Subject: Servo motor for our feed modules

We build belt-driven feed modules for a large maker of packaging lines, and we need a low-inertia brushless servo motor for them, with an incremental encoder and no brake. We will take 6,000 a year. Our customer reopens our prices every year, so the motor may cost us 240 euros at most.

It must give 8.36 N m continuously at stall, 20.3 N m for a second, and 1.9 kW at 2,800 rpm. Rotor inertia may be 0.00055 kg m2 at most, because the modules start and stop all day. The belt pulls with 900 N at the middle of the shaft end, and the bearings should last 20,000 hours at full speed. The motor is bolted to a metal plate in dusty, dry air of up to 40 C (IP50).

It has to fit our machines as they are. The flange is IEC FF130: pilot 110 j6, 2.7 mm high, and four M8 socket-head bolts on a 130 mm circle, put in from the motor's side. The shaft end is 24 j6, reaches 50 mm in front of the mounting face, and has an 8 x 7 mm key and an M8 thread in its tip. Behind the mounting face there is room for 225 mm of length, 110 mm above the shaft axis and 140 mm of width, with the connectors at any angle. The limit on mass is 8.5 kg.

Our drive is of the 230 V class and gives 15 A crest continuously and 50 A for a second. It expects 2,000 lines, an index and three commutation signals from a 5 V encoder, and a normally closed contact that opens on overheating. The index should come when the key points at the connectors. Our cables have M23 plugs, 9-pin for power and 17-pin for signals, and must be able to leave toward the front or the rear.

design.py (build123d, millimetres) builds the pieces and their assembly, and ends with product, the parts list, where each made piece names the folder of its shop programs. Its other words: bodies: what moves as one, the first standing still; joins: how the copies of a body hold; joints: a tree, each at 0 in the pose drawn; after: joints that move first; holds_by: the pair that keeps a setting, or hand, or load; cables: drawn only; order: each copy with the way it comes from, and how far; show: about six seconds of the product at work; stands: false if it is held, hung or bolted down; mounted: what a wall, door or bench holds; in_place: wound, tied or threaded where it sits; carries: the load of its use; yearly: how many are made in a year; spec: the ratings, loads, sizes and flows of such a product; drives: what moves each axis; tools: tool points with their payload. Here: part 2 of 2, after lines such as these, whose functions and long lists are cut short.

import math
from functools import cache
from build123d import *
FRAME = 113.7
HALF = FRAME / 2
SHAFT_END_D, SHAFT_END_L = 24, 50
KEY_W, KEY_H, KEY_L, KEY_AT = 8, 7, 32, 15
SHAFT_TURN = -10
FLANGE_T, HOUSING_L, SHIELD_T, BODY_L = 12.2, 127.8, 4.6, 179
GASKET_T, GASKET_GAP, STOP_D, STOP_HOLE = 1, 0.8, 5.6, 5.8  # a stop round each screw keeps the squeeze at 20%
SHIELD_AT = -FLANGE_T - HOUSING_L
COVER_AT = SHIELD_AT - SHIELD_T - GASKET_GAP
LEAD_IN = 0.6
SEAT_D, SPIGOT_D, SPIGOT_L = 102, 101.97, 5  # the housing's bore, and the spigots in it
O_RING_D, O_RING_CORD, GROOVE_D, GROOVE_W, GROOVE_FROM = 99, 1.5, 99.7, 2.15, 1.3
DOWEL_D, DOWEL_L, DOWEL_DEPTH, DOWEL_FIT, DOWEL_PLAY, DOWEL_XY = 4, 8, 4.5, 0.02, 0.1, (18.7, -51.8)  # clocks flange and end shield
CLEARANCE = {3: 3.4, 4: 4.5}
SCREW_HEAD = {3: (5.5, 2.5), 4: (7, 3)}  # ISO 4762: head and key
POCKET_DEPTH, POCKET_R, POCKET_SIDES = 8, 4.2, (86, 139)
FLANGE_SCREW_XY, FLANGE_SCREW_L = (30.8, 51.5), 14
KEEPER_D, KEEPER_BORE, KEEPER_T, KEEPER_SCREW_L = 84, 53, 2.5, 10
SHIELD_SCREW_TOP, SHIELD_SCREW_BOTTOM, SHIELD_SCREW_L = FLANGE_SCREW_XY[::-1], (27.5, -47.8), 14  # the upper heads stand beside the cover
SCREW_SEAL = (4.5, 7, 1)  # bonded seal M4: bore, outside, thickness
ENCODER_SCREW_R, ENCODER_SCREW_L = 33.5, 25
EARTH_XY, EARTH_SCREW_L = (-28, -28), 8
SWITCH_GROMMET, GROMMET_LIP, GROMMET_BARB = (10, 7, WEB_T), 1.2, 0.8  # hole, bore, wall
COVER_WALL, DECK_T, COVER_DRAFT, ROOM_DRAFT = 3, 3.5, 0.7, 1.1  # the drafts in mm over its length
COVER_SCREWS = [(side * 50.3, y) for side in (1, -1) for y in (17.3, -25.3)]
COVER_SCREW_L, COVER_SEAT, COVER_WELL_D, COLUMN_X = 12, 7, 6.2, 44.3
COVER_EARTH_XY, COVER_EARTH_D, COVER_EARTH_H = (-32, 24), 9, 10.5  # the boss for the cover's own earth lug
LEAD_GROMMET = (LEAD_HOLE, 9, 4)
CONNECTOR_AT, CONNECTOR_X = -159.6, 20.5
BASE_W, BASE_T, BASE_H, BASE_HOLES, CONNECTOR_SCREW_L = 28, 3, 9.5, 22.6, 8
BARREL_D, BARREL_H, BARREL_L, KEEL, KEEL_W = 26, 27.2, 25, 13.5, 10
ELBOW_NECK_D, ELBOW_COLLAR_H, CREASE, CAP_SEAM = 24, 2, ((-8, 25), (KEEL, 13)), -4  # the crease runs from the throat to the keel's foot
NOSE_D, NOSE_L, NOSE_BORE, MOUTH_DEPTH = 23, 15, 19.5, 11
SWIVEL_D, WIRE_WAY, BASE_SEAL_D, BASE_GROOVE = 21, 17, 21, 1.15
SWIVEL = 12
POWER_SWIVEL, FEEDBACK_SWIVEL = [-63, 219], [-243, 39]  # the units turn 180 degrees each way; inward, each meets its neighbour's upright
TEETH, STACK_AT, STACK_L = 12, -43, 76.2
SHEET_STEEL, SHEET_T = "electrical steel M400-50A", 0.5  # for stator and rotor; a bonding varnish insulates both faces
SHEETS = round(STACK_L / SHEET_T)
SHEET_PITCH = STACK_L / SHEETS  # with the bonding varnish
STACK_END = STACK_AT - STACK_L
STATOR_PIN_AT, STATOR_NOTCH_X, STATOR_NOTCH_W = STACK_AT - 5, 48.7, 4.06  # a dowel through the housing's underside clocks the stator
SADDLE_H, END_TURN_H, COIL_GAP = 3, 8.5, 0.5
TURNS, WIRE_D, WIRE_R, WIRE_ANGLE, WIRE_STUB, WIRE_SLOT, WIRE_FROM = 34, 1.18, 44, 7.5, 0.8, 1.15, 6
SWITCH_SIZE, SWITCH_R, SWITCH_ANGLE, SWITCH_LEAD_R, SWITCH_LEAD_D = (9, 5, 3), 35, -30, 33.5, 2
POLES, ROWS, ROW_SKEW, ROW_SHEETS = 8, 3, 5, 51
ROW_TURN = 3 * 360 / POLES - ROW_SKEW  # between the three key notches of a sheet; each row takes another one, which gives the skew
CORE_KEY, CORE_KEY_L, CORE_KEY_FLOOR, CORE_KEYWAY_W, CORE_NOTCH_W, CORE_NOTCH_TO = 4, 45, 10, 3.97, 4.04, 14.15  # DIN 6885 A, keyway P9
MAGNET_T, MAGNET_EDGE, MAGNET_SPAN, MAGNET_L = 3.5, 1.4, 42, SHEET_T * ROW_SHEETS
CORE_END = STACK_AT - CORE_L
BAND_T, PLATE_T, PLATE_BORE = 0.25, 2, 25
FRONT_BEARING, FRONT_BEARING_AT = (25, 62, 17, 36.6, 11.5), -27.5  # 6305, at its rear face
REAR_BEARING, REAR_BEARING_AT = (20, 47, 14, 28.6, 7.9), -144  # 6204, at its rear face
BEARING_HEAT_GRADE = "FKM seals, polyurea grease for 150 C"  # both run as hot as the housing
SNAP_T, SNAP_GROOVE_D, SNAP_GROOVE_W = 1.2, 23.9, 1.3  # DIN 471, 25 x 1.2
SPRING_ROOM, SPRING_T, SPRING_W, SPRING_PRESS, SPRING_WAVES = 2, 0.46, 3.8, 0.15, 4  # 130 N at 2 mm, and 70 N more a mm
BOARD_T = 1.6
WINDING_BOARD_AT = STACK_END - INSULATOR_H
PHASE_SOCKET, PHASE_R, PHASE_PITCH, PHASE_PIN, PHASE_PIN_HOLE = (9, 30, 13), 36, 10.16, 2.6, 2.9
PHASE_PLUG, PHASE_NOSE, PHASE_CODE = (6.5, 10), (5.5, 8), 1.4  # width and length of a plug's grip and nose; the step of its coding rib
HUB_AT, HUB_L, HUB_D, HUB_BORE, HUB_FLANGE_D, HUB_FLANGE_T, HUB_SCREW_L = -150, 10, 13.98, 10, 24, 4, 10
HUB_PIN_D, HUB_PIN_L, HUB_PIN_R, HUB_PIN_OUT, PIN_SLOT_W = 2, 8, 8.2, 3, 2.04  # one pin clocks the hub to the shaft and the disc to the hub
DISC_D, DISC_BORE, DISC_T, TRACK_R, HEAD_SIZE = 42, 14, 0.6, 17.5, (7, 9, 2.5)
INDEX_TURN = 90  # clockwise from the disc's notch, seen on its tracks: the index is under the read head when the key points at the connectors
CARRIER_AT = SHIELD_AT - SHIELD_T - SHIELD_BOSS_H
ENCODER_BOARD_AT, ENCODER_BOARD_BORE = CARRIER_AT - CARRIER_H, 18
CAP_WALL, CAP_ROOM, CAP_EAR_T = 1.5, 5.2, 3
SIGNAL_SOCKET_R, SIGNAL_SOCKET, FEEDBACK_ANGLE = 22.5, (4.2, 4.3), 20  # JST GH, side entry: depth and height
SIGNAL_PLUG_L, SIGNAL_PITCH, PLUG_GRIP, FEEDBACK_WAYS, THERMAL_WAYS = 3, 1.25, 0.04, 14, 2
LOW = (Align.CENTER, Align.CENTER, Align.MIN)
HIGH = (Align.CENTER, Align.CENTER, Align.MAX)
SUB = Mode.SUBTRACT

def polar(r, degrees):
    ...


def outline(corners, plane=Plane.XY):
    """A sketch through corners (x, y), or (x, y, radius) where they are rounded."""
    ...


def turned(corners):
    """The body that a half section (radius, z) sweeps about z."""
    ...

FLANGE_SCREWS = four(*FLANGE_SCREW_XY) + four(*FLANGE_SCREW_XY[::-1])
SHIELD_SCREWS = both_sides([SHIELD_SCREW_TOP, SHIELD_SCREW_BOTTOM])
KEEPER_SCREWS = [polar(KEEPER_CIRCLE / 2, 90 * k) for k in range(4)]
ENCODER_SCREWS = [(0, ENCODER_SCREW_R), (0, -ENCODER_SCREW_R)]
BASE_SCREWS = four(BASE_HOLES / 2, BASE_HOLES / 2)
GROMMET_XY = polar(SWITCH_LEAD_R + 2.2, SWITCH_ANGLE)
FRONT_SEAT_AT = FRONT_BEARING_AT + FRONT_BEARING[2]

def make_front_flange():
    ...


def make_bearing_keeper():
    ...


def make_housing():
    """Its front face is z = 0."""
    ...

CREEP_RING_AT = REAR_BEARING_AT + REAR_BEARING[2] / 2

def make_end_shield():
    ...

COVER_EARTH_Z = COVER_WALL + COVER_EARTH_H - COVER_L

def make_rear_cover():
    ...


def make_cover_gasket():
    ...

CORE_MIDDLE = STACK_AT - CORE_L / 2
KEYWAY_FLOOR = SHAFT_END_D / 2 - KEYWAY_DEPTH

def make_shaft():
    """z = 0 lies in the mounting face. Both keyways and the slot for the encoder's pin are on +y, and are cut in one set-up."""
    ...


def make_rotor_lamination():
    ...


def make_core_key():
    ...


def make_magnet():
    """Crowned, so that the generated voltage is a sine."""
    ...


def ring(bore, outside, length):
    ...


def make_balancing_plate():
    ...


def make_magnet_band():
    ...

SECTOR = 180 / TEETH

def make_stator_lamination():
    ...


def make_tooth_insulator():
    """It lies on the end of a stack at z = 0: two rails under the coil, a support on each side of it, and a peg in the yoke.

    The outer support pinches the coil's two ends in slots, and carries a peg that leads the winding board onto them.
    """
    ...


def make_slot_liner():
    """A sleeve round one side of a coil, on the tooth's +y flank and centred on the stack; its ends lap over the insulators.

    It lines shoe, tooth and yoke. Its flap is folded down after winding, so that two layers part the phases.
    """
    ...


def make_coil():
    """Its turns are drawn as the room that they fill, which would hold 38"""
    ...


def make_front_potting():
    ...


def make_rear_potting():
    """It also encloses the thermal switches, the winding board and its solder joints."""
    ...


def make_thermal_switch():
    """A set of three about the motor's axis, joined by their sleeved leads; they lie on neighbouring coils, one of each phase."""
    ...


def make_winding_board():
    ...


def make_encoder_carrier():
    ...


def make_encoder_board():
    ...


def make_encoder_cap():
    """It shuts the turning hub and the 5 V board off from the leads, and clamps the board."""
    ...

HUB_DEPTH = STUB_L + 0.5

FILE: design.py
def make_encoder_hub():
    """Its nose centres the disc within 0.01; its pin is on +x."""
    flange, nose, bore = HUB_FLANGE_D / 2, HUB_D / 2, HUB_BORE / 2
    with BuildPart() as hub:
        add(turned([(bore + LEAD_IN, 0), (flange, 0), (flange, HUB_FLANGE_T), (nose, HUB_FLANGE_T), (nose, HUB_L - LEAD_IN), (nose - LEAD_IN, HUB_L),
                    (CLEARANCE[4] / 2, HUB_L), (CLEARANCE[4] / 2, HUB_DEPTH), (bore, HUB_DEPTH), (bore, LEAD_IN)]))
        with Locations((HUB_PIN_R, 0)):
            Hole((HUB_PIN_D - DOWEL_FIT) / 2)
    return hub.part


def make_code_disc():
    """Its bore is chamfered to clear the root of the hub's nose; the notch is on +x, and the index on -y."""
    bore = DISC_BORE / 2
    with BuildPart() as disc:
        add(turned([(bore + 0.2, 0), (DISC_D / 2, 0), (DISC_D / 2, DISC_T), (bore, DISC_T), (bore, 0.2)]))
        with BuildSketch():
            with Locations((HUB_PIN_R - 0.8, 0)):
                SlotCenterToCenter(2, PIN_SLOT_W)
        extrude(amount=DISC_T, mode=SUB)
    return disc.part


def make_read_head():
    with BuildPart() as head:
        Box(*HEAD_SIZE, align=HIGH)
        with Locations((0, 0, -HEAD_SIZE[2])):  # the window of its lamp and sensors
            Box(HEAD_SIZE[0] - 2, HEAD_SIZE[1] - 4, 0.3, align=LOW, mode=SUB)
    return head.part


def make_phase_socket():
    """Three wells, each with its coding rib at another place."""
    (depth, width, height), (well, well_l) = PHASE_SOCKET, PHASE_NOSE
    with BuildPart() as socket:
        Box(depth, width, height, align=LOW)
        for code in (-1, 0, 1):
            with Locations((0, PHASE_PITCH * code, height)):
                Box(well, well, well_l, align=HIGH, mode=SUB)
                with Locations((well / 2, PHASE_CODE * code)):
                    Box(1, 0.8, well_l, align=HIGH)
        with GridLocations(0, PHASE_PITCH, 1, 3):
            Cylinder(PHASE_PIN / 2, BOARD_T + WIRE_STUB, align=HIGH)
    return socket.part


def phase_plug(code):
    """One pole, slim enough to pass the cover's lead hole; it enters only its own well."""
    (grip, grip_l), (nose, nose_l) = PHASE_PLUG, PHASE_NOSE
    with BuildPart() as plug:
        Box(nose + PLUG_GRIP, nose + PLUG_GRIP, nose_l, align=HIGH)
        with Locations((nose / 2, PHASE_CODE * code)):
            Box(1.2, 1, nose_l, align=HIGH, mode=SUB)
        with BuildSketch():
            RectangleRounded(grip, grip, 1)
        extrude(amount=grip_l)
        with Locations((0, 0, grip_l)):
            Hole(1.6, 2)
    return plug.part


def signal_width(ways):
    return SIGNAL_PITCH * (ways - 1) + 4.5


def signal_socket(ways):
    """JST GH, with its mouth toward +x."""
    depth, height = SIGNAL_SOCKET
    with BuildPart() as socket:
        Box(depth, signal_width(ways), height, align=LOW)
        with Locations((0.5, 0, 0.8)):
            Box(depth - 1, signal_width(ways) - 2, height - 1.6, align=LOW, mode=SUB)
    return socket.part


def signal_plug(ways):
    depth, height = SIGNAL_SOCKET
    with BuildPart() as plug:
        with Locations((0.5, 0, height / 2)):
            Box(depth - 1, signal_width(ways) - 2 + PLUG_GRIP, height - 1.6 + PLUG_GRIP)
        with Locations(((depth + SIGNAL_PLUG_L) / 2, 0, 0.3)):
            Box(SIGNAL_PLUG_L, signal_width(ways) - 1, height - 0.3, align=LOW)
    return plug.part


LUG_T, LUG_L, LUG_BARREL_L = 0.8, 12, 5
LOCK_WASHER = (4.3, 8, 0.5)  # DIN 6798 A, pressed flat and without its teeth


def make_earth_lug():
    """DIN 46234, 4 x 2.5; its barrel lies along +x."""
    with BuildPart() as lug:
        with BuildSketch():
            Circle(4)
            Rectangle(LUG_L - 4, 4, align=(Align.MIN, Align.CENTER))
            Circle(4.3 / 2, mode=SUB)
        extrude(amount=LUG_T)
        with Locations(Pos(LUG_L, 0, 2) * Rot(0, 90, 0)):
            Cylinder(1.95, LUG_BARREL_L, align=HIGH)
            Cylinder(1.15, LUG_BARREL_L, align=HIGH, mode=SUB)
    return lug.part


# ======================================================================== connectors; z is up and the mouth faces -x

def make_connector_base():
    collar = BASE_H - 2
    with BuildPart() as base:
        with BuildSketch():
            RectangleRounded(BASE_W, BASE_W, 2)
        extrude(amount=collar, taper=5)
        with Locations(*[(x, y, BASE_T) for x, y in BASE_SCREWS]):  # each corner is scooped down to its screw's seat
            Cone(3.2, 7, collar - BASE_T, align=LOW, mode=SUB)
            Cylinder(1.6, BASE_T, align=HIGH, mode=SUB)
        Cylinder(BARREL_D / 2 - 1, BASE_H, align=LOW)
        with Locations((0, 0, collar - 0.5)):
            Cone(BARREL_D / 2 - 0.9, BARREL_D / 2 - 0.5, BASE_H - collar + 0.5, align=LOW)
        # Swivel bore, wire way and the seal's groove
        with Locations((0, 0, BASE_T)):
            Cylinder(SWIVEL_D / 2 + 0.05, BASE_H, align=LOW, mode=SUB)
        Hole(WIRE_WAY / 2 + 0.5)
        add(ring(BASE_SEAL_D - 0.6, BASE_SEAL_D + 3.6, BASE_GROOVE), mode=SUB)
    return base.part


def barrel_section(plane):
    """Round, with a flat keel toward the plane's +y."""
    with BuildSketch(plane) as section:
        Circle(BARREL_D / 2)
        Polygon((-KEEL_W / 2, KEEL), *[polar(BARREL_D / 2 - 0.1, angle) for angle in (140, 40)], (KEEL_W / 2, KEEL), align=None)
    return section.sketch


def make_connector_elbow():
    barrel, top = BARREL_D / 2, BARREL_H + KEEL
    mitre = Plane((0, 0, BARREL_H), z_dir=(-1, 0, 1))
    with BuildPart() as upright:
        extrude(barrel_section(Plane((0, 0, BASE_H), x_dir=(0, -1, 0), z_dir=(0, 0, 1))), amount=top)
        # Under a slanted crease it is only a round neck, on a collar
        (x0, z0), (x1, z1) = CREASE
        split(bisect_by=Plane((x0, 0, z0), z_dir=(z0 - z1, 0, x1 - x0)), keep=Keep.TOP)
        with Locations((0, 0, BASE_H)):
            Cylinder(ELBOW_NECK_D / 2, top, align=LOW)
            Cylinder(barrel - 0.4, ELBOW_COLLAR_H, align=LOW)
        split(bisect_by=mitre, keep=Keep.BOTTOM)
    with BuildPart() as elbow:
        extrude(barrel_section(Plane((-BARREL_L, 0, BARREL_H), x_dir=(0, 1, 0), z_dir=(1, 0, 0))), amount=BARREL_L + top)
        split(bisect_by=mitre, keep=Keep.TOP)
        add(upright.part)
        # Bevels over the corner and at the mouth end
        for bevel in ([(KEEL - 3, top + 1), (KEEL + 1, top - 6), (KEEL + 1, top + 1)],
                      [(-BARREL_L - 1, top - 2), (4 - BARREL_L, top + 0.2), (-BARREL_L - 1, top + 0.2)]):
            extrude(outline(bevel, Plane.XZ), amount=barrel, both=True, mode=SUB)
        # Spanner flats on the barrel, and flats on the upright
        with Locations(*[(-BARREL_L + 11, side * (barrel + 0.2), BARREL_H - 1) for side in (1, -1)]):
            Box(6, 2.4, BARREL_D, mode=SUB)
        with Locations((0, 0, BASE_H + 5)), PolarLocations(barrel + 0.5, 2, -60, 120, endpoint=True):
            Box(2.4, BARREL_D / 2, BARREL_H - BASE_H + 2, align=LOW, mode=SUB)
        # A shallow flute along each shoulder, which runs out under the wiring cap
        for side in (1, -1):
            with BuildSketch(Plane((0, side * 7.6, BARREL_H + 10.9), x_dir=(1, 0, 0), z_dir=(0, side * 0.66, 0.75)).offset(-0.5)):
                with Locations((-BARREL_L / 2, 0)):
                    SlotOverall(BARREL_L + 6, 3.6)
            extrude(amount=2, taper=-20, mode=SUB)
        # The seam of the wiring cap, and its screw
        with Locations((CAP_SEAM, 0, top)):
            Box(0.4, BARREL_D, 1, mode=SUB)
        with Locations((KEEL, 0, top - 7)):
            Box(1, BARREL_D, 0.4, mode=SUB)
        with Locations((6.5, 0, top)):
            Cylinder(3, 1, align=HIGH, mode=SUB)
            with Locations((0, 0, -0.2)):
                Cylinder(2.4, 1, align=HIGH)
        with BuildSketch(Plane((6.5, 0, top))):
            RegularPolygon(1.3, 6)
        extrude(amount=-1.6, mode=SUB)
        # Swivel neck and wire way
        with Locations((0, 0, BASE_H)):
            Cylinder(SWIVEL_D / 2, BASE_H - BASE_T - 0.5, align=HIGH)
        Cylinder(WIRE_WAY / 2, BARREL_H, align=LOW, mode=SUB)
        with Locations(Pos(WIRE_WAY / 2 - 2, 0, BARREL_H) * Rot(0, 90, 0)):
            Cylinder(WIRE_WAY / 2 + 0.5, BARREL_L + WIRE_WAY, align=HIGH, mode=SUB)
    return elbow.part


def make_connector_nose():
    """Along z from the elbow's end; its M23 x 1 thread is plain, and six flats take the quick-lock plug."""
    outside, bore = NOSE_D / 2, NOSE_BORE / 2
    with BuildPart() as nose:
        add(turned([(bore, 0), (outside + 0.4, 0), (outside + 0.4, 2), (outside - 1, 2.5), (outside - 1, 4), (outside, 5), (outside, NOSE_L - 3.5),
                    (outside - 0.5, NOSE_L - 3), (outside - 0.5, NOSE_L - 0.7), (outside - 1.1, NOSE_L), (bore, NOSE_L)]))
        with Locations((0, 0, 8)), PolarLocations(outside + 0.5, 6):
            Box(2, NOSE_D, 7, mode=SUB)
    return nose.part


def connector_insert(pins):
    """The insulator in a nose, with its pins (x, y, diameter) and its key."""
    floor = NOSE_L - MOUTH_DEPTH
    with BuildPart() as insert:
        add(turned([(0, 0), (NOSE_BORE / 2, 0), (NOSE_BORE / 2, NOSE_L - 2), (NOSE_BORE / 2 - 1, NOSE_L - 2), (NOSE_BORE / 2 - 1, floor), (0, floor)]))
        with Locations((0, NOSE_BORE / 2 - 1.2, floor)):
            Box(1.6, 1.4, MOUTH_DEPTH - 2, align=LOW)
        for x, y, d in pins:
            with Locations((x, y, floor)):
                Cylinder(d / 2, MOUTH_DEPTH - 4, align=LOW)
    return insert.part


def make_power_insert():
    return connector_insert([(*polar(5.5, a), 2) for a in (20, 160, 235, 305)] + [(*polar(6, a), 1) for a in (55, 78, 102, 125)] + [(0, 0, 1)])


def make_feedback_insert():
    return connector_insert([(*polar(7, 106 + 360 / 11 * k), 1) for k in range(11)] + [(*polar(3.6, 90 + 72 * k), 1) for k in range(5)] + [(0, 0, 1)])


# ======================================================================== standard parts

@cache
def cap_screw(d, length):
    head, key = SCREW_HEAD[d]
    with BuildPart() as screw:
        add(turned([(0, d), (head / 2 - d / 10, d), (head / 2, d * 0.9), (head / 2, 0), (d / 2, 0), (d / 2, d * 0.12 - length), (d * 0.38, -length), (0, -length)]))
        with BuildSketch(Plane.XY.offset(d)):
            RegularPolygon(key / 2, 6, major_radius=False)
        extrude(amount=-d * 0.55, mode=SUB)
    return screw.part


def button_screw(length):
    """ISO 7380, M4."""
    with BuildPart() as screw:
        add(turned([(0, 2.2), (1.55, 2.2), (3.45, 0.9), (3.8, 0.35), (3.8, 0), (2, 0), (2, 0.5 - length), (1.55, -length), (0, -length)]))
        with BuildSketch(Plane.XY.offset(2.2)):
            RegularPolygon(1.25, 6, major_radius=False)
        extrude(amount=-1.3, mode=SUB)
    return screw.part


def inner_ring(bore, outside, width, land, ball):
    with BuildPart() as inner:
        add(turned([(bore / 2, 0, 0.6), (land / 2, 0), (land / 2, width), (bore / 2, width, 0.6)]))
        with Locations((0, 0, width / 2)):
            Torus((bore + outside) / 4, ball / 2 + 0.02, mode=SUB)
    return inner.part


def outer_ring(bore, outside, width, land, ball):
    """With its two rubber seals, and its row of balls as one ring"""
    lip, rim = land / 2 + 0.1, (bore + outside - land) / 2
    with BuildPart() as outer:
        add(turned([(lip, 0.4), (rim, 0.4), (rim, 0), (outside / 2, 0, 1), (outside / 2, width, 1), (rim, width), (rim, width - 0.4),
                    (lip, width - 0.4), (lip, width - 1.8), (rim, width - 1.8), (rim, 1.8), (lip, 1.8)]))
        with Locations((0, 0, width / 2)):
            Torus((bore + outside) / 4, ball / 2)
    return outer.part


def make_snap_ring():
    groove = SNAP_GROOVE_D / 2
    with BuildPart() as snap:
        with BuildSketch():
            with Locations((0, 0.7)):
                Circle(groove + 2.3)
            with Locations(*[polar(groove + 2.2, -90 + side * 13) for side in (1, -1)]):
                Circle(2.2)
                Circle(1, mode=SUB)
            Circle(groove, mode=SUB)
            with Locations((0, -groove)):
                Rectangle(2, 10, mode=SUB)
        extrude(amount=SNAP_T)
    return snap.part


def make_wave_spring():
    """Drawn a little into the bearing and the floor that it presses apart."""
    rise, steps = SPRING_ROOM + 2 * SPRING_PRESS - SPRING_T, 12 * SPRING_WAVES
    height = [rise / 2 * (1 - math.cos(2 * math.pi * SPRING_WAVES * k / steps)) - SPRING_PRESS for k in range(steps)]
    rims = [Edge.make_spline([Vector(*polar(r, 360 * k / steps), z) for k, z in enumerate(height)], periodic=True)
            for r in (REAR_BEARING[1] / 2 - 0.3 - SPRING_W, REAR_BEARING[1] / 2 - 0.3)]
    with BuildPart() as spring:
        add(Solid.extrude(Face.make_surface_from_curves(*rims), (0, 0, SPRING_T)))
    return spring.part


def o_ring(bore):
    with BuildPart() as seal:
        Torus((bore + O_RING_CORD) / 2, O_RING_CORD / 2)
    return seal.part


def grommet(hole, bore, wall):
    """A lip below z = 0, and a barb beyond the wall."""
    inside, waist, lip, tip = bore / 2, hole / 2, hole / 2 + GROMMET_LIP, wall + 2 * GROMMET_LIP
    with BuildPart() as body:
        add(turned([(inside, -GROMMET_LIP, 0.5), (lip, -GROMMET_LIP, 0.8), (lip, 0), (waist, 0), (waist, wall), (waist + GROMMET_BARB, wall),
                    (waist - GROMMET_BARB / 2, tip), (inside, tip, 0.5)]))
    return body.part


def dowel_pin(d, length):
    with BuildPart() as pin:
        Cylinder(d / 2, length, align=LOW)
        chamfer(pin.edges().filter_by(GeomType.CIRCLE), 0.3)
    return pin.part


def make_key():
    with BuildPart() as key:
        Box(KEY_W, KEY_H, KEY_L, align=(Align.CENTER, Align.MIN, Align.MIN))
        chamfer(key.edges().filter_by(Axis.Z), 0.3)
    return key.part


# ======================================================================== places

def ahead(z, x=0, y=0, turn=0):
    """On the motor's axis at station z (or x, y off it), with the piece's z toward the shaft end."""
    return Location((z, x, HALF + y)) * Plane.YZ.location * Rot(0, 0, turn)


def astern(z, x=0, y=0, turn=0):
    """The same, with the piece's z toward the rear; its x points the way of turn."""
    return ahead(z, x, y, turn) * Rot(180, 0, 0)


def spot(z, x=0, y=0):
    return [z, x, HALF + y]


POWER_BASE, FEEDBACK_BASE = [Location((CONNECTOR_AT, side * CONNECTOR_X, FRAME)) for side in (-1, 1)]
POWER_ELBOW, FEEDBACK_ELBOW = POWER_BASE * Rot(0, 0, SWIVEL), FEEDBACK_BASE * Rot(0, 0, SWIVEL)
MOUTH = Location(Plane((-BARREL_L, 0, BARREL_H), x_dir=(0, -1, 0), z_dir=(-1, 0, 0)))
TOOTH_ANGLES = [2 * SECTOR * k for k in range(TEETH)]
STACK_MIDDLE = STACK_AT - STACK_L / 2
GROOVE_MIDDLE = GROOVE_FROM + GROOVE_W / 2
PHASE_SOCKET_AT = WINDING_BOARD_AT - BOARD_T
SIGNAL_AT = ENCODER_BOARD_AT - BOARD_T
FEEDBACK_PLACE = astern(SIGNAL_AT, *polar(SIGNAL_SOCKET_R, FEEDBACK_ANGLE), FEEDBACK_ANGLE)
THERMAL_PLACE = astern(SIGNAL_AT, *polar(SIGNAL_SOCKET_R, SWITCH_ANGLE), SWITCH_ANGLE)
LUG_ANGLE, COVER_LUG_ANGLE = -45, 60
EARTH_STUDS = [astern(CARRIER_AT, *EARTH_XY, LUG_ANGLE), ahead(COVER_AT + COVER_EARTH_Z, *COVER_EARTH_XY, COVER_LUG_ANGLE)]
PHASE_PLUGS = {phase: astern(PHASE_SOCKET_AT - PHASE_SOCKET[2], -PHASE_R, PHASE_PITCH * code, 180) for phase, code in zip("UVW", (-1, 0, 1))}
KEY_ANGLE = SHAFT_TURN + 90
# The rows, from the front: a pole of the middle one lies under the key
ROW_ANGLES = [SHAFT_TURN + ROW_TURN * (row - 1) for row in range(ROWS)]
MAGNET_ANGLES = [angle + 360 / POLES * k for angle in ROW_ANGLES for k in range(POLES)]

if __name__ == "__main__":
    stator_sheet, rotor_sheet, magnet, coil, liner = make_stator_lamination(), make_rotor_lamination(), make_magnet(), make_coil(), make_slot_liner()
    base, elbow, nose, plate, dowel = make_connector_base(), make_connector_elbow(), make_connector_nose(), make_balancing_plate(), dowel_pin(DOWEL_D, DOWEL_L)
    housing_seal, base_seal, lead_grommet = o_ring(O_RING_D), o_ring(BASE_SEAL_D), grommet(*LEAD_GROMMET)
    screw_seal, keeper_screw, earth_lug, earth_washer = ring(*SCREW_SEAL), button_screw(KEEPER_SCREW_L), make_earth_lug(), ring(*LOCK_WASHER)
    assembly = Compound(children=[
        *[ahead(STACK_END + SHEET_PITCH * i, turn=a) * stator_sheet for a in TOOTH_ANGLES for i in range(SHEETS)],  # Stator lamination
        ahead(-FLANGE_T) * make_housing(),  # Housing-1
        ahead(0) * make_front_flange(),  # Front flange-1
        ahead(SHIELD_AT) * make_end_shield(),  # End shield-1
        ahead(SHIELD_AT - SHIELD_T, *GROMMET_XY) * grommet(*SWITCH_GROMMET),  # Grommet-1
        ahead(CREEP_RING_AT) * o_ring(REAR_BEARING[1]),  # Creep ring-1
        ahead(COVER_AT) * make_rear_cover(),  # Rear cover-1
        *[place * Rot(180, 0, 0) * lead_grommet for place in (POWER_BASE, FEEDBACK_BASE)],  # Lead grommet
        ahead(COVER_AT + (GASKET_GAP - GASKET_T) / 2) * make_cover_gasket(),  # Cover gasket-1
        *[ahead(z) * housing_seal for z in (-FLANGE_T - GROOVE_MIDDLE, SHIELD_AT + GROOVE_MIDDLE)],  # Housing seal
        *[ahead(z, *DOWEL_XY) * dowel for z in (-FLANGE_T - DOWEL_DEPTH, SHIELD_AT - DOWEL_DEPTH)],  # Dowel
        Location(spot(STATOR_PIN_AT, 0, -HALF)) * dowel,  # Stator pin-1
        *[ahead(-POCKET_DEPTH, x, y) * cap_screw(4, FLANGE_SCREW_L) for x, y in FLANGE_SCREWS],  # Flange screw
        *[astern(SHIELD_AT - SHIELD_T, x, y) * screw_seal for x, y in SHIELD_SCREWS if y < 0],  # Screw seal
        *[astern(SHIELD_AT - SHIELD_T - SCREW_SEAL[2] * (y < 0), x, y) * cap_screw(4, SHIELD_SCREW_L) for x, y in SHIELD_SCREWS],  # Shield screw
        *[astern(COVER_AT - COVER_SEAT, x, y) * cap_screw(3, COVER_SCREW_L) for x, y in COVER_SCREWS],  # Cover screw
        *[place * make_tooth_insulator() for a in TOOTH_ANGLES for place in (ahead(STACK_AT, turn=a), astern(STACK_END, turn=a))],  # Tooth insulator
        *[way(STACK_MIDDLE, turn=a) * liner for a in TOOTH_ANGLES for way in (ahead, astern)],  # Slot liner
        *[ahead(STACK_MIDDLE, turn=a) * coil for a in TOOTH_ANGLES],  # Coil
        ahead(STACK_AT) * make_front_potting(),  # Front potting-1
        astern(STACK_END, turn=180) * make_rear_potting(),  # Rear potting-1
        astern(STACK_END - END_TURN_H, turn=SWITCH_ANGLE) * make_thermal_switch(),  # Thermal switch-1
        astern(WINDING_BOARD_AT, turn=180) * make_winding_board(),  # Winding board-1
        astern(PHASE_SOCKET_AT, -PHASE_R, turn=180) * make_phase_socket(),  # Phase socket-1
        PHASE_PLUGS["U"] * phase_plug(-1),  # Phase plug U-1
        PHASE_PLUGS["V"] * phase_plug(0),  # Phase plug V-1
        PHASE_PLUGS["W"] * phase_plug(1),  # Phase plug W-1
        ahead(0, turn=SHAFT_TURN) * make_shaft(),  # Shaft-1
        ahead(KEY_AT, turn=SHAFT_TURN) * Pos(0, KEYWAY_FLOOR) * make_key(),  # Key-1
        ahead(CORE_MIDDLE, turn=SHAFT_TURN) * Pos(0, CORE_KEY_FLOOR) * make_core_key(),  # Core key-1
        *[ahead(STACK_AT - SHEET_T * (i + 1), turn=ROW_ANGLES[i // ROW_SHEETS]) * rotor_sheet for i in range(ROWS * ROW_SHEETS)],  # Rotor lamination
        *[ahead(STACK_AT - MAGNET_L * (n // POLES + 1), turn=angle) * magnet for n, angle in enumerate(MAGNET_ANGLES)],  # Magnet
        *[ahead(z) * plate for z in (STACK_AT, CORE_END - PLATE_T)],  # Balancing plate
        ahead(CORE_END - PLATE_T) * make_magnet_band(),  # Magnet band-1
        ahead(FRONT_BEARING_AT) * inner_ring(*FRONT_BEARING),  # Front bearing inner ring-1
        ahead(FRONT_BEARING_AT) * outer_ring(*FRONT_BEARING),  # Front bearing outer ring-1
        ahead(REAR_BEARING_AT) * inner_ring(*REAR_BEARING),  # Rear bearing inner ring-1
        ahead(REAR_BEARING_AT) * outer_ring(*REAR_BEARING),  # Rear bearing outer ring-1
        ahead(FRONT_SEAT_AT) * make_snap_ring(),  # Snap ring-1
        ahead(FRONT_BEARING_AT - KEEPER_T) * make_bearing_keeper(),  # Bearing keeper-1
        *[astern(FRONT_BEARING_AT - KEEPER_T, x, y) * keeper_screw for x, y in KEEPER_SCREWS],  # Keeper screw
        ahead(REAR_BEARING_AT - SPRING_ROOM) * make_wave_spring(),  # Wave spring-1
        astern(HUB_AT, turn=KEY_ANGLE) * make_encoder_hub(),  # Encoder hub-1
        astern(HUB_AT + HUB_PIN_OUT, *polar(HUB_PIN_R, KEY_ANGLE)) * dowel_pin(HUB_PIN_D, HUB_PIN_L),  # Hub pin-1
        astern(HUB_AT - HUB_FLANGE_T, turn=KEY_ANGLE) * make_code_disc(),  # Code disc-1
        astern(HUB_AT - HUB_L) * cap_screw(4, HUB_SCREW_L),  # Hub screw-1
        astern(CARRIER_AT, turn=180) * make_encoder_carrier(),  # Encoder carrier-1
        astern(ENCODER_BOARD_AT, turn=180) * make_encoder_board(),  # Encoder board-1
        astern(ENCODER_BOARD_AT, -TRACK_R, turn=180) * make_read_head(),  # Read head-1
        astern(SIGNAL_AT, turn=180) * make_encoder_cap(),  # Encoder cap-1
        *[astern(SIGNAL_AT - CAP_EAR_T, x, y) * cap_screw(3, ENCODER_SCREW_L) for x, y in ENCODER_SCREWS],  # Encoder screw
        FEEDBACK_PLACE * signal_socket(FEEDBACK_WAYS),  # Feedback socket-1
        FEEDBACK_PLACE * signal_plug(FEEDBACK_WAYS),  # Feedback plug-1
        THERMAL_PLACE * signal_socket(THERMAL_WAYS),  # Thermal socket-1

        THERMAL_PLACE * signal_plug(THERMAL_WAYS),  # Thermal plug-1
        *[stud * earth_lug for stud in EARTH_STUDS],  # Earth lug
        *[stud * Pos(0, 0, LUG_T) * earth_washer for stud in EARTH_STUDS],  # Earth washer
        *[stud * Pos(0, 0, LUG_T + LOCK_WASHER[2]) * cap_screw(4, EARTH_SCREW_L) for stud in EARTH_STUDS],  # Earth screw
        POWER_BASE * base,  # Power base-1
        POWER_ELBOW * elbow,  # Power elbow-1
        POWER_ELBOW * MOUTH * nose,  # Power nose-1
        POWER_ELBOW * MOUTH * make_power_insert(),  # Power insert-1
        FEEDBACK_BASE * base,  # Feedback base-1
        FEEDBACK_ELBOW * elbow,  # Feedback elbow-1
        FEEDBACK_ELBOW * MOUTH * nose,  # Feedback nose-1
        FEEDBACK_ELBOW * MOUTH * make_feedback_insert(),  # Feedback insert-1
        *[place * Pos(0, 0, BASE_GROOVE / 2) * base_seal for place in (POWER_BASE, FEEDBACK_BASE)],  # Base seal
        *[place * Pos(x, y, BASE_T) * cap_screw(3, CONNECTOR_SCREW_L) for place in (POWER_BASE, FEEDBACK_BASE) for x, y in BASE_SCREWS],  # Connector screw
    ])


# ======================================================================== product

def copies(piece, count, first=1):
    return [f"{piece}-{n}" for n in range(first, first + count)]


def stack(k):
    return copies("Stator lamination", SHEETS, k * SHEETS + 1)


def put(names, way, travel):
    return {"put": [names] if isinstance(names, str) else names, "from": list(way), "travel": travel}


def outward(degrees):
    return [0, *polar(1, degrees)]


def made(folder, material, finish, **more):
    return {"folder": folder, "material": material, "finish": finish, **more}


def bought(name, material, finish, grams, **more):
    return {"bought": name, "material": material, "finish": finish, "grams": grams, **more}


def screw(d, length, standard="ISO4762"):
    return {"bought": f"{standard} M{d}x{length}", "finish": "blackened steel"}


def connector(name, unit):
    return {f"{name} base": bought(unit, "zinc", "black paint", 18), f"{name} elbow": bought(unit, "zinc", "black paint", 70),
            f"{name} nose": bought(unit, "brass C360", "nickel", 14), f"{name} insert": bought(unit, "PA6-GF30", "dark grey plastic", 6)}


def segment_steps(k):
    """A tooth is stacked, insulated and wound before the ring is closed."""
    angle, (front, rear), (left, right) = TOOTH_ANGLES[k], copies("Tooth insulator", 2, 2 * k + 1), copies("Slot liner", 2, 2 * k + 1)
    return {"group": f"segment {k + 1}", "steps": [
        *[put(sheet, FRONT, 5) for sheet in stack(k)], put(front, FRONT, 15), put(rear, REAR, 15),
        put(left, outward(angle + 90), 15), put(right, outward(angle - 90), 15), {"put": [f"Coil-{k + 1}"], "in_place": "wound"}]}


def pack(row):
    return copies("Rotor lamination", ROW_SHEETS, row * ROW_SHEETS + 1)


def pack_steps(row):
    """The sheets of a row are bonded in the die, and go over the shaft and its key as one."""
    return [{"group": f"row {row + 1}", "steps": [put(sheet, REAR, 5) for sheet in pack(row)]}, put(f"@row {row + 1}", REAR, 125)]


def earth_steps(n, way):
    return [put(f"Earth lug-{n}", way, 25), put(f"Earth washer-{n}", way, 25), put(f"Earth screw-{n}", way, 30)]


def connector_steps(name, n):
    """It comes with its tested harness, whose plugs and lugs pass the bare lead hole end on, one by one; the slit grommet is laid round the leads."""
    return [put(f"Lead grommet-{n}", UP, 10),
            {"group": f"{name} connector", "steps": [{"put": [f"{name} {part}-1" for part in ("base", "elbow", "nose", "insert")]}, put(f"Base seal-{n}", DOWN, 5)]},
            put(f"@{name} connector", UP, 20),
            *[{"put": [screw], "path": [[0, 0, CONNECTOR_SCREW_L + 0.2], [0, y, 0], [0, 0, 40]]}
              for screw, (_, y) in zip(copies("Connector screw", 4, 4 * n - 3), BASE_SCREWS)]]


def up_the_elbow(body, place, ahead_by=0, aside=0):
    """A lead's way through the deck and the swivel to the back of an insert, set off the middle to lie beside the others."""
    def at(x, z):
        return list((place * Pos(x, aside, z)).position)

    way = [*polar(1, 180 + SWIVEL), 0]
    return [["frame", at(ahead_by, -DECK_T), UP], [body, at(ahead_by, BASE_H + 4), UP],
            [body, at(-14, BARREL_H + ahead_by), way], [body, at(-BARREL_L, BARREL_H + ahead_by), way]]


def service_loop(z, down, up, y):
    """A U behind the encoder's cap, at station z: down at one x, round below y, and up at another. It lets the cover be laid aside."""
    turn = [["frame", spot(z, down, y), DOWN], ["frame", spot(z, (down + up) / 2, y - abs(up - down) / 2), [0, math.copysign(1, up - down), 0]]]
    return turn + [["frame", spot(z, up, y), UP], ["frame", spot(z, up, LOOP_TOP), UP]]


def signal_end(angle):
    return spot(SIGNAL_AT - SIGNAL_SOCKET[1] / 2, *polar(SIGNAL_SOCKET_R + SIGNAL_SOCKET[0] / 2 + SIGNAL_PLUG_L, angle))


LEAD_D, LEAD_PITCH, LOOP_AT, LOOP_TOP = 2.2, 2.4, -171, 26
FRONT, REAR, UP, DOWN = [1, 0, 0], [-1, 0, 0], [0, 0, 1], [0, 0, -1]
CORE, MAGNETS = copies("Rotor lamination", ROWS * ROW_SHEETS), copies("Magnet", POLES * ROWS)
PHASE_PLUG_END = PHASE_SOCKET_AT - PHASE_SOCKET[2] - PHASE_PLUG[1]
SHIELD_LUG_END, COVER_LUG_END = [list((stud * Pos(LUG_L, 0, 2)).position) for stud in EARTH_STUDS]

product = {
    "name": "Low-inertia brushless servo motor, 130 mm frame",
    "yearly": 6000,
    "pieces": {
        "Housing": made("housing", "aluminium 6063-T6", "black paint"),
        # Its mounting face and pilot are masked, and stay bare like its recess
        "Front flange": made("front_flange", "aluminium A380", "black paint", inside="aluminium"),
        "End shield": made("end_shield", "aluminium A380", "black paint"),
        "Rear cover": made("rear_cover", "aluminium A380", "black paint"),
        "Cover gasket": made("cover_gasket", "silicone", "black rubber"),
        "Shaft": made("shaft", "alloy steel 42CrMo4", "steel"),
        "Bearing keeper": made("bearing_keeper", "structural steel S355", "zinc steel"),
        "Balancing plate": made("balancing_plate", "stainless steel 304", "stainless steel"),
        "Stator lamination": made("stator_lamination", SHEET_STEEL, "steel"),
        "Rotor lamination": made("rotor_lamination", SHEET_STEEL, "steel"),
        "Tooth insulator": made("tooth_insulator", "PPS-GF40", "#d8c9a3 plastic"),
        # Liners and winding board are of grades rated for 180 C, above the thermal switches' 155 C
        "Slot liner": made("slot_liner", "aramid paper", "#efe8d0 plastic"),
        "Winding board": made("winding_board", "polyimide laminate", "green"),
        "Encoder board": made("encoder_board", "FR4", "green"),
        "Encoder carrier": made("encoder_carrier", "PPS-GF40", "black plastic"),
        "Encoder cap": made("encoder_cap", "PPS-GF40", "black plastic"),
        "Encoder hub": made("encoder_hub", "aluminium 6061-T6", "aluminium"),
        "Coil": bought(f"enamelled copper wire {WIRE_D} mm, class H, {TURNS} turns of the motor winding", "copper", "copper", 66),
        "Front potting": bought("thermally conductive epoxy resin, class H, vacuum potted: front end and half of the slots", "resin", "#5a3a22 plastic", 83),
        "Rear potting": bought("thermally conductive epoxy resin, class H, vacuum potted: rear end and half of the slots", "resin", "#5a3a22 plastic", 116),
        "Magnet": bought("motor magnet, NdFeB N42UH arc segment R23.25 x 3.5 x 25.5", "neodymium", "nickel", 9.7),
        "Magnet band": bought("resin-filled glass banding tape 0.25 mm", "glass fibre", "#c9b26b plastic", 6.5),
        "Key": bought("parallel key DIN 6885 B 8x7x32", "steel C45", "steel", 14),
        "Core key": bought(f"parallel key DIN 6885 A {CORE_KEY}x{CORE_KEY}x{CORE_KEY_L}", "steel C45", "steel", 5.5),
        "Front bearing inner ring": bought(f"ball bearing 6305-2RS C3, 25 x 62 x 17, {BEARING_HEAT_GRADE}", "bearing steel 100Cr6", "steel", 60),
        "Front bearing outer ring": bought(f"ball bearing 6305-2RS C3, 25 x 62 x 17, {BEARING_HEAT_GRADE}", "bearing steel 100Cr6", "black rubber", 170),
        "Rear bearing inner ring": bought(f"ball bearing 6204-2RS C3, 20 x 47 x 14, {BEARING_HEAT_GRADE}", "bearing steel 100Cr6", "steel", 30),
        "Rear bearing outer ring": bought(f"ball bearing 6204-2RS C3, 20 x 47 x 14, {BEARING_HEAT_GRADE}", "bearing steel 100Cr6", "black rubber", 80),
        "Snap ring": bought("circlip DIN 471 25x1.2", "spring steel", "blackened steel", 2, flexible=True),
        "Wave spring": bought("wave spring washer for a 47 mm bearing, 46.4 x 38.8 x 0.46, 4 waves, free height 3.8", "spring steel", "blackened steel", 1.9, flexible=True),
        "Housing seal": {"bought": f"ORING {O_RING_D}x{O_RING_CORD}", "material": "rubber FKM"},
        "Base seal": {"bought": f"ORING {BASE_SEAL_D}x{O_RING_CORD}", "material": "rubber FKM"},
        "Creep ring": {"bought": f"ORING {REAR_BEARING[1]}x{O_RING_CORD}", "material": "rubber FKM"},
        "Screw seal": bought("bonded sealing washer M4, 4.5 x 7 x 1, steel with an FKM lip", "mild steel S235", "zinc steel", 0.15),
        "Grommet": bought("push-in silicone grommet, 10 mm hole, 3 mm wall, 7 mm bore", "silicone", "black rubber", 0.4),
        "Lead grommet": bought("slit push-in silicone grommet, 12 mm hole, 4 mm wall, 9 mm bore", "silicone", "black rubber", 0.6),
        "Dowel": {"bought": f"ISO2338 {DOWEL_D}x{DOWEL_L}"}, "Stator pin": {"bought": f"ISO2338 {DOWEL_D}x{DOWEL_L}"},
        "Hub pin": {"bought": f"ISO2338 {HUB_PIN_D}x{HUB_PIN_L}"},
        "Thermal switch": bought("set of three bimetal thermal switches in series, 155 C, normally closed, 250 V, switches and leads double-sleeved "
                                 "for reinforced insulation (4 kV, IEC 61800-5-1)", "PPS-GF40", "white plastic", 3),
        "Code disc": bought("reflective encoder disc 42 mm, 2000 lines, index and 8-pole commutation tracks within 0.005 of its notched 14 mm bore, "
                            f"index {INDEX_TURN} degrees clockwise of the notch", "stainless steel 304", "chrome", 5.8),
        "Read head": bought("reflective optical encoder sensor, 6 channels, 5 V 0.15 W, for a gap of 0.9 to 1.9 mm", "PPS-GF40", "black plastic", 0.4),
        "Phase socket": bought("coded board socket, 3 poles at 10.16 mm, silvered 3.5 mm contacts, 600 V 60 A, 180 C", "PPS-GF40", "black plastic", 9),
        **{f"Phase plug {phase}": bought(f"latching single-pole crimp plug, coding {phase}, silvered 3.5 mm contact, 600 V 60 A, 180 C", "PPS-GF40", "black plastic", 2)
           for phase in PHASE_PLUGS},
        "Feedback socket": bought("socket JST SM14B-GHS-TB", "PA6", "white plastic", 0.4),
        "Feedback plug": bought("plug JST GHR-14V-S", "PA6", "white plastic", 0.4),
        "Thermal socket": bought("socket JST SM02B-GHS-TB", "PA6", "white plastic", 0.1),
        "Thermal plug": bought("plug JST GHR-02V-S", "PA6", "white plastic", 0.1),
        "Earth lug": bought("ring terminal DIN 46234 4-2.5", "copper", "tin", 0.7),
        "Earth washer": bought("serrated lock washer DIN 6798 A4.3", "spring steel", "zinc steel", 0.1),
        **connector("Power", "M23 angled swivel receptacle, 9 pins, 630 V 30 A, with friction joint"),
        **connector("Feedback", "M23 angled swivel receptacle, 17 pins, 125 V 3 A, with friction joint"),
        "Flange screw": screw(4, FLANGE_SCREW_L), "Shield screw": screw(4, SHIELD_SCREW_L), "Keeper screw": screw(4, KEEPER_SCREW_L, "ISO7380"),
        "Hub screw": screw(4, HUB_SCREW_L), "Earth screw": screw(4, EARTH_SCREW_L), "Cover screw": screw(3, COVER_SCREW_L),
        "Encoder screw": screw(3, ENCODER_SCREW_L), "Connector screw": screw(3, CONNECTOR_SCREW_L),
    },
    "bodies": {
        "frame": ["Housing-1"],
        "rotor": ["Shaft-1", "Key-1", "Core key-1", *CORE, *MAGNETS, *copies("Balancing plate", 2), "Magnet band-1", "Snap ring-1", "Front bearing inner ring-1",
                  "Rear bearing inner ring-1", "Encoder hub-1", "Hub pin-1", "Code disc-1", "Hub screw-1"],
        "power elbow": ["Power elbow-1", "Power nose-1", "Power insert-1"],
        "feedback elbow": ["Feedback elbow-1", "Feedback nose-1", "Feedback insert-1"],
    },
    "joins": [
        # The varnish bonds each stack of the stator and each row of the rotor
        *[[a, b, "glue"] for sheets in (*map(stack, range(TEETH)), *map(pack, range(ROWS))) for a, b in zip(sheets, sheets[1:])],
        # The housing is shrunk over the dovetailed ring of segments, 0.09 mm tight, on a film of adhesive. When heat has loosened the fit, that and
        # the stator's pin (410 N at peak) carry the torque. No one sheet is gripped all round, so only the adhesive is named, on three a stack
        *[[stack(k)[i], "Housing-1", "glue"] for k in range(TEETH) for i in (0, SHEETS // 2, -1)],
        # The potting resin bonds insulators, liners, coils and housing; the insulators' pegs only locate them
        *[[f"Tooth insulator-{2 * k + 1 + end}", stack(k)[end - 1], "glue"] for k in range(TEETH) for end in (0, 1)],
        *[[f"Slot liner-{n + 1}", f"Coil-{n // 2 + 1}", "glue"] for n in range(2 * TEETH)],
        *[[resin, other, "glue"] for resin in ("Front potting-1", "Rear potting-1") for other in ("Housing-1", *copies("Coil", TEETH))],
        ["Thermal switch-1", "Rear potting-1", "glue"], ["Winding board-1", "Rear potting-1", "glue"],
        # Coils and phase socket are soldered to the winding board's copper pads; the resin round these joints holds coils, board and socket
        ["Phase socket-1", "Rear potting-1", "glue"],
        *[[part, "Encoder board-1", "solder"] for part in ("Read head-1", "Feedback socket-1", "Thermal socket-1")],
        # Each plug is held by its own latch, which is not drawn
        *[[f"{name} plug-1", f"{name} socket-1", "press"] for name in ("Feedback", "Thermal")],
        *[[f"Phase plug {phase}-1", "Phase socket-1", "press"] for phase in PHASE_PLUGS],
        *[[piece, "Shaft-1", "press"] for piece in (*copies("Balancing plate", 2), "Front bearing inner ring-1", "Rear bearing inner ring-1")],
        *[[key, "Shaft-1", "press"] for key in ("Key-1", "Core key-1")],  # tight between the keyway's flanks, not all round
        # The rows are bored by the punch, keyed, and set on the shaft in retaining compound, between the pressed plates
        *[[pack(row)[i], "Shaft-1", "glue"] for row in range(ROWS) for i in (0, ROW_SHEETS // 2, -1)],
        # Each magnet is glued between two nibs to all sheets under it, of which the middle one is named
        *[[magnet, pack(n // POLES)[ROW_SHEETS // 2], "glue"] for n, magnet in enumerate(MAGNETS)],
        *[["Magnet band-1", plate, "glue"] for plate in copies("Balancing plate", 2)],
        ["Snap ring-1", "Shaft-1", "snap"], ["Code disc-1", "Encoder hub-1", "glue"],
        ["Dowel-1", "Housing-1", "press"], ["Dowel-2", "End shield-1", "press"], ["Stator pin-1", "Housing-1", "press"], ["Hub pin-1", "Encoder hub-1", "press"],
        # Medium thread locker, which a key undoes, on all screws but the earth screws with their lock washers
        *[[copy, f"{tapped}-1", "glue"] for name, count, tapped in (
            ("Flange", 8, "Housing"), ("Shield", 4, "Housing"), ("Keeper", 4, "Front flange"), ("Hub", 1, "Shaft"), ("Encoder", 2, "End shield"),
            ("Cover", 4, "End shield"), ("Connector", 8, "Rear cover")) for copy in copies(f"{name} screw", count)],
    ],
    "joints": [
        {"name": "shaft", "type": "hinge", "on": "frame", "moves": "rotor", "at": spot(FRONT_SEAT_AT), "axis": FRONT},
        {"name": "power swivel", "type": "hinge", "on": "frame", "moves": "power elbow", "at": spot(CONNECTOR_AT, -CONNECTOR_X, HALF + BASE_H), "axis": UP,
         "range": POWER_SWIVEL, "after": {"feedback swivel": -90 - SWIVEL}, "holds_by": ["Power base-1", "Power elbow-1"]},
        {"name": "feedback swivel", "type": "hinge", "on": "frame", "moves": "feedback elbow", "at": spot(CONNECTOR_AT, CONNECTOR_X, HALF + BASE_H), "axis": UP,
         "range": FEEDBACK_SWIVEL, "after": {"power swivel": 90 - SWIVEL}, "holds_by": ["Feedback base-1", "Feedback elbow-1"]},
    ],
    # With its magnets at 110 C a phase of 136 turns links 0.109 Wb. Less 3% for the stack's ends, that gives 8.46 N m at 13.4 A (crest)
    # At 2,800 rpm (187 Hz) and 6.5 N m the copper loses 100 W, the iron 45 W and the bearings 10 W, which is less than at stall.
    # Commutation: key, notches and nibs set the magnets against the shaft's key, the hub's pin sets the disc against it, and the stator's pin and
    # the rear dowel set the teeth against the read head, within 1.5 degrees in all (99.4% of the torque). The board's slots trim the rest away.
    "drives": [{"joint": "shaft", "by": ["Coil-1", "Magnet-1"], "rated": 8.36, "peak": 20.3, "speed": 2800 * 6, "brake": False}],
    "tools": [{"on": "Shaft-1", "at": spot(SHAFT_END_L / 2), "payload_kg": 92}],  # 900 N across the middle of the shaft end
    # Supplies, all from the drive in its cabinet, which also holds the fuses, the current limit and the stop button that cuts the torque:
    #   phases U, V, W  230 V, 13.4 A crest, 42 A for a second: power pins A, B, C, three 600 V ETFE leads of 1.5 mm2, phase plugs of 60 A,
    #                   winding board, coils in star
    #   earth           power pin D, which the connector bonds to its shell: two leads of 1.5 mm2 in its crimp, one to a stud on the end shield
    #                   (and on through bare joint faces to housing and flange), one to a stud in the cover; each stud is faced and left bare
    #   encoder         5 V, 0.2 A: feedback pins 9 and 10, feedback lead, encoder board; A, B, index on pins 1 to 6, commutation on 15 to 17
    #   thermal switch  the drive's 12 V input, 10 mA: feedback pins 13 and 14, feedback lead, encoder board, thermal lead, one switch a phase;
    #                   their reinforced sleeving and the resin part this circuit from the winding
    # Power pins F and G, for a brake, are empty.
    "cables": [
        *[{"d": LEAD_D, "finish": f"{colour} plastic", "through": [
            ["frame", spot(PHASE_PLUG_END, -PHASE_R, PHASE_PITCH * k), REAR], ["frame", spot(LOOP_AT - LEAD_PITCH * k, -PHASE_R, PHASE_PITCH * k - 11), DOWN],
            *service_loop(LOOP_AT - LEAD_PITCH * k, -PHASE_R, -14, -22), *up_the_elbow("power elbow", POWER_ELBOW, -LEAD_PITCH * k)]}
          for k, colour in ((-1, "brown"), (0, "black"), (1, "blue"))],
        {"d": LEAD_D, "finish": "green plastic", "through": [
            ["frame", SHIELD_LUG_END, outward(LUG_ANGLE)], ["frame", spot(CONNECTOR_AT, -10, -45), REAR], ["frame", spot(LOOP_AT, -9, -33), UP],
            ["frame", spot(LOOP_AT, -9, LOOP_TOP), UP], *up_the_elbow("power elbow", POWER_ELBOW, 0, LEAD_PITCH + 0.3)]},
        {"d": LEAD_D, "finish": "green plastic", "through": [
            ["frame", COVER_LUG_END, outward(COVER_LUG_ANGLE)], *up_the_elbow("power elbow", POWER_ELBOW, 0, -LEAD_PITCH - 0.3)]},
        {"d": 3.6, "finish": "grey plastic", "through": [
            ["frame", signal_end(FEEDBACK_ANGLE), outward(FEEDBACK_ANGLE)], ["frame", spot(LOOP_AT + 7.8, 36.6, 8), [-0.15, *polar(1, -35)]],
            ["frame", spot(LOOP_AT + 5, 41.5, -1.5), [-0.3, 0, -1]], *service_loop(LOOP_AT, 40.5, 14, -17), *up_the_elbow("feedback elbow", FEEDBACK_ELBOW)]},
        {"d": SWITCH_LEAD_D, "finish": "white plastic", "through": [
            ["frame", spot(STACK_END - END_TURN_H - SWITCH_SIZE[2], *polar(SWITCH_LEAD_R, SWITCH_ANGLE)), REAR],
            ["frame", spot(SHIELD_AT + SPIGOT_L, *polar(SWITCH_LEAD_R, SWITCH_ANGLE)), REAR],
            ["frame", spot(-153, *GROMMET_XY), REAR], ["frame", signal_end(SWITCH_ANGLE), outward(SWITCH_ANGLE + 180)]]},
    ],
    "order": [
        {"group": "stator", "steps": [step for k in range(TEETH) for step in (segment_steps(k), put(f"@segment {k + 1}", FRONT, 110))]},
        {"put": ["Housing-1"]}, put("Stator pin-1", DOWN, 10),
        put("@stator", FRONT, 130),  # any of its twelve notches runs onto the pin; the housing is heated to 160 C, and widens by 0.33 mm
        put("Thermal switch-1", REAR, 25),
        {"group": "winding board", "steps": [{"put": ["Winding board-1"]}, put("Phase socket-1", REAR, 10)]}, put("@winding board", REAR, 25),
        {"put": ["Front potting-1"], "in_place": "poured"}, {"put": ["Rear potting-1"], "in_place": "poured"},  # after the surge test
        put("Dowel-1", FRONT, 10),
        {"group": "end shield", "steps": [{"put": ["End shield-1"]}, put("Dowel-2", FRONT, 10), put("Housing seal-2", FRONT, 15),
                                          put("Grommet-1", REAR, 10), put("Wave spring-1", FRONT, 25), put("Creep ring-1", FRONT, 15)]},
        put("@end shield", REAR, 25), put(copies("Screw seal", 2), REAR, 10), put(copies("Shield screw", 4), REAR, 20),
        {"group": "rotor", "steps": [
            {"put": ["Shaft-1"]}, put("Balancing plate-1", REAR, 125), put("Core key-1", outward(KEY_ANGLE), 10),
            *[step for row in range(ROWS) for step in pack_steps(row)], put("Balancing plate-2", REAR, 45),
            *[put(magnet, outward(angle), 15) for magnet, angle in zip(MAGNETS, MAGNET_ANGLES)],
            {"put": ["Magnet band-1"], "in_place": "wound"},
            put("Bearing keeper-1", FRONT, 85), put(["Front bearing inner ring-1", "Front bearing outer ring-1"], FRONT, 80), put("Snap ring-1", FRONT, 65),
            put(["Rear bearing inner ring-1", "Rear bearing outer ring-1"], REAR, 30),
            {"group": "flange", "steps": [{"put": ["Front flange-1"]}, put("Housing seal-1", REAR, 15)]}, put("@flange", FRONT, 80),
            put(copies("Keeper screw", 4), REAR, 15)]},
        put("@rotor", FRONT, 160), put(copies("Flange screw", 8), FRONT, 30),
        {"group": "disc", "steps": [{"put": ["Encoder hub-1"]}, put("Hub pin-1", FRONT, 10), put("Code disc-1", REAR, 10)]},
        put("@disc", REAR, 15), put("Hub screw-1", REAR, 15), put("Encoder carrier-1", REAR, 20),
        {"group": "encoder board", "steps": [{"put": ["Encoder board-1"]}, put("Read head-1", FRONT, 10), put(["Feedback socket-1", "Thermal socket-1"], REAR, 10)]},
        put("@encoder board", REAR, 15), put("Thermal plug-1", outward(SWITCH_ANGLE), 8), put("Cover gasket-1", REAR, 25),
        {"group": "cover", "steps": [{"put": ["Rear cover-1"]}, *connector_steps("Power", 1), *connector_steps("Feedback", 2), *earth_steps(2, FRONT)]},
        # The cover lies beside the motor while its leads are plugged in
        *earth_steps(1, REAR), *[put(f"Phase plug {phase}-1", REAR, 15) for phase in PHASE_PLUGS], put("Feedback plug-1", outward(FEEDBACK_ANGLE), 8),
        # Phasing: the shaft is driven, the board is turned by its ears until S1 matches the voltage from U to V, and the screws are then tightened
        put("Encoder cap-1", REAR, 10), put(copies("Encoder screw", 2), REAR, 30),
        put("@cover", REAR, 40), put(copies("Cover screw", 4), REAR, 45), put("Key-1", outward(KEY_ANGLE), 15),
    ],
    "show": [
        {"move": {"power swivel": 180 - SWIVEL, "feedback swivel": -180 - SWIVEL}, "seconds": 1.2},
        {"move": {"shaft": 90}, "seconds": 0.5}, {"move": {"shaft": -90}, "seconds": 0.7}, {"move": {"shaft": 1080}, "seconds": 2.4, "steady": True},
        {"move": {"power swivel": 0, "feedback swivel": 0}, "seconds": 1.2},
    ],
    "stands": False, "mounted": ["Front flange-1"],
    "carries": [{"on": ["Shaft-1"], "newtons": 900}],
    "spec": {"grams": 7300, "size": [None, FRAME, 155], "volts": 230, "watts": 1900, "ip": 50,
             "mates": [["Front flange-1", "PCD 130"], ["Shaft-1", "M8"]], "loads": [{"joint": "shaft", "newton_metres": 20.3}]},
}
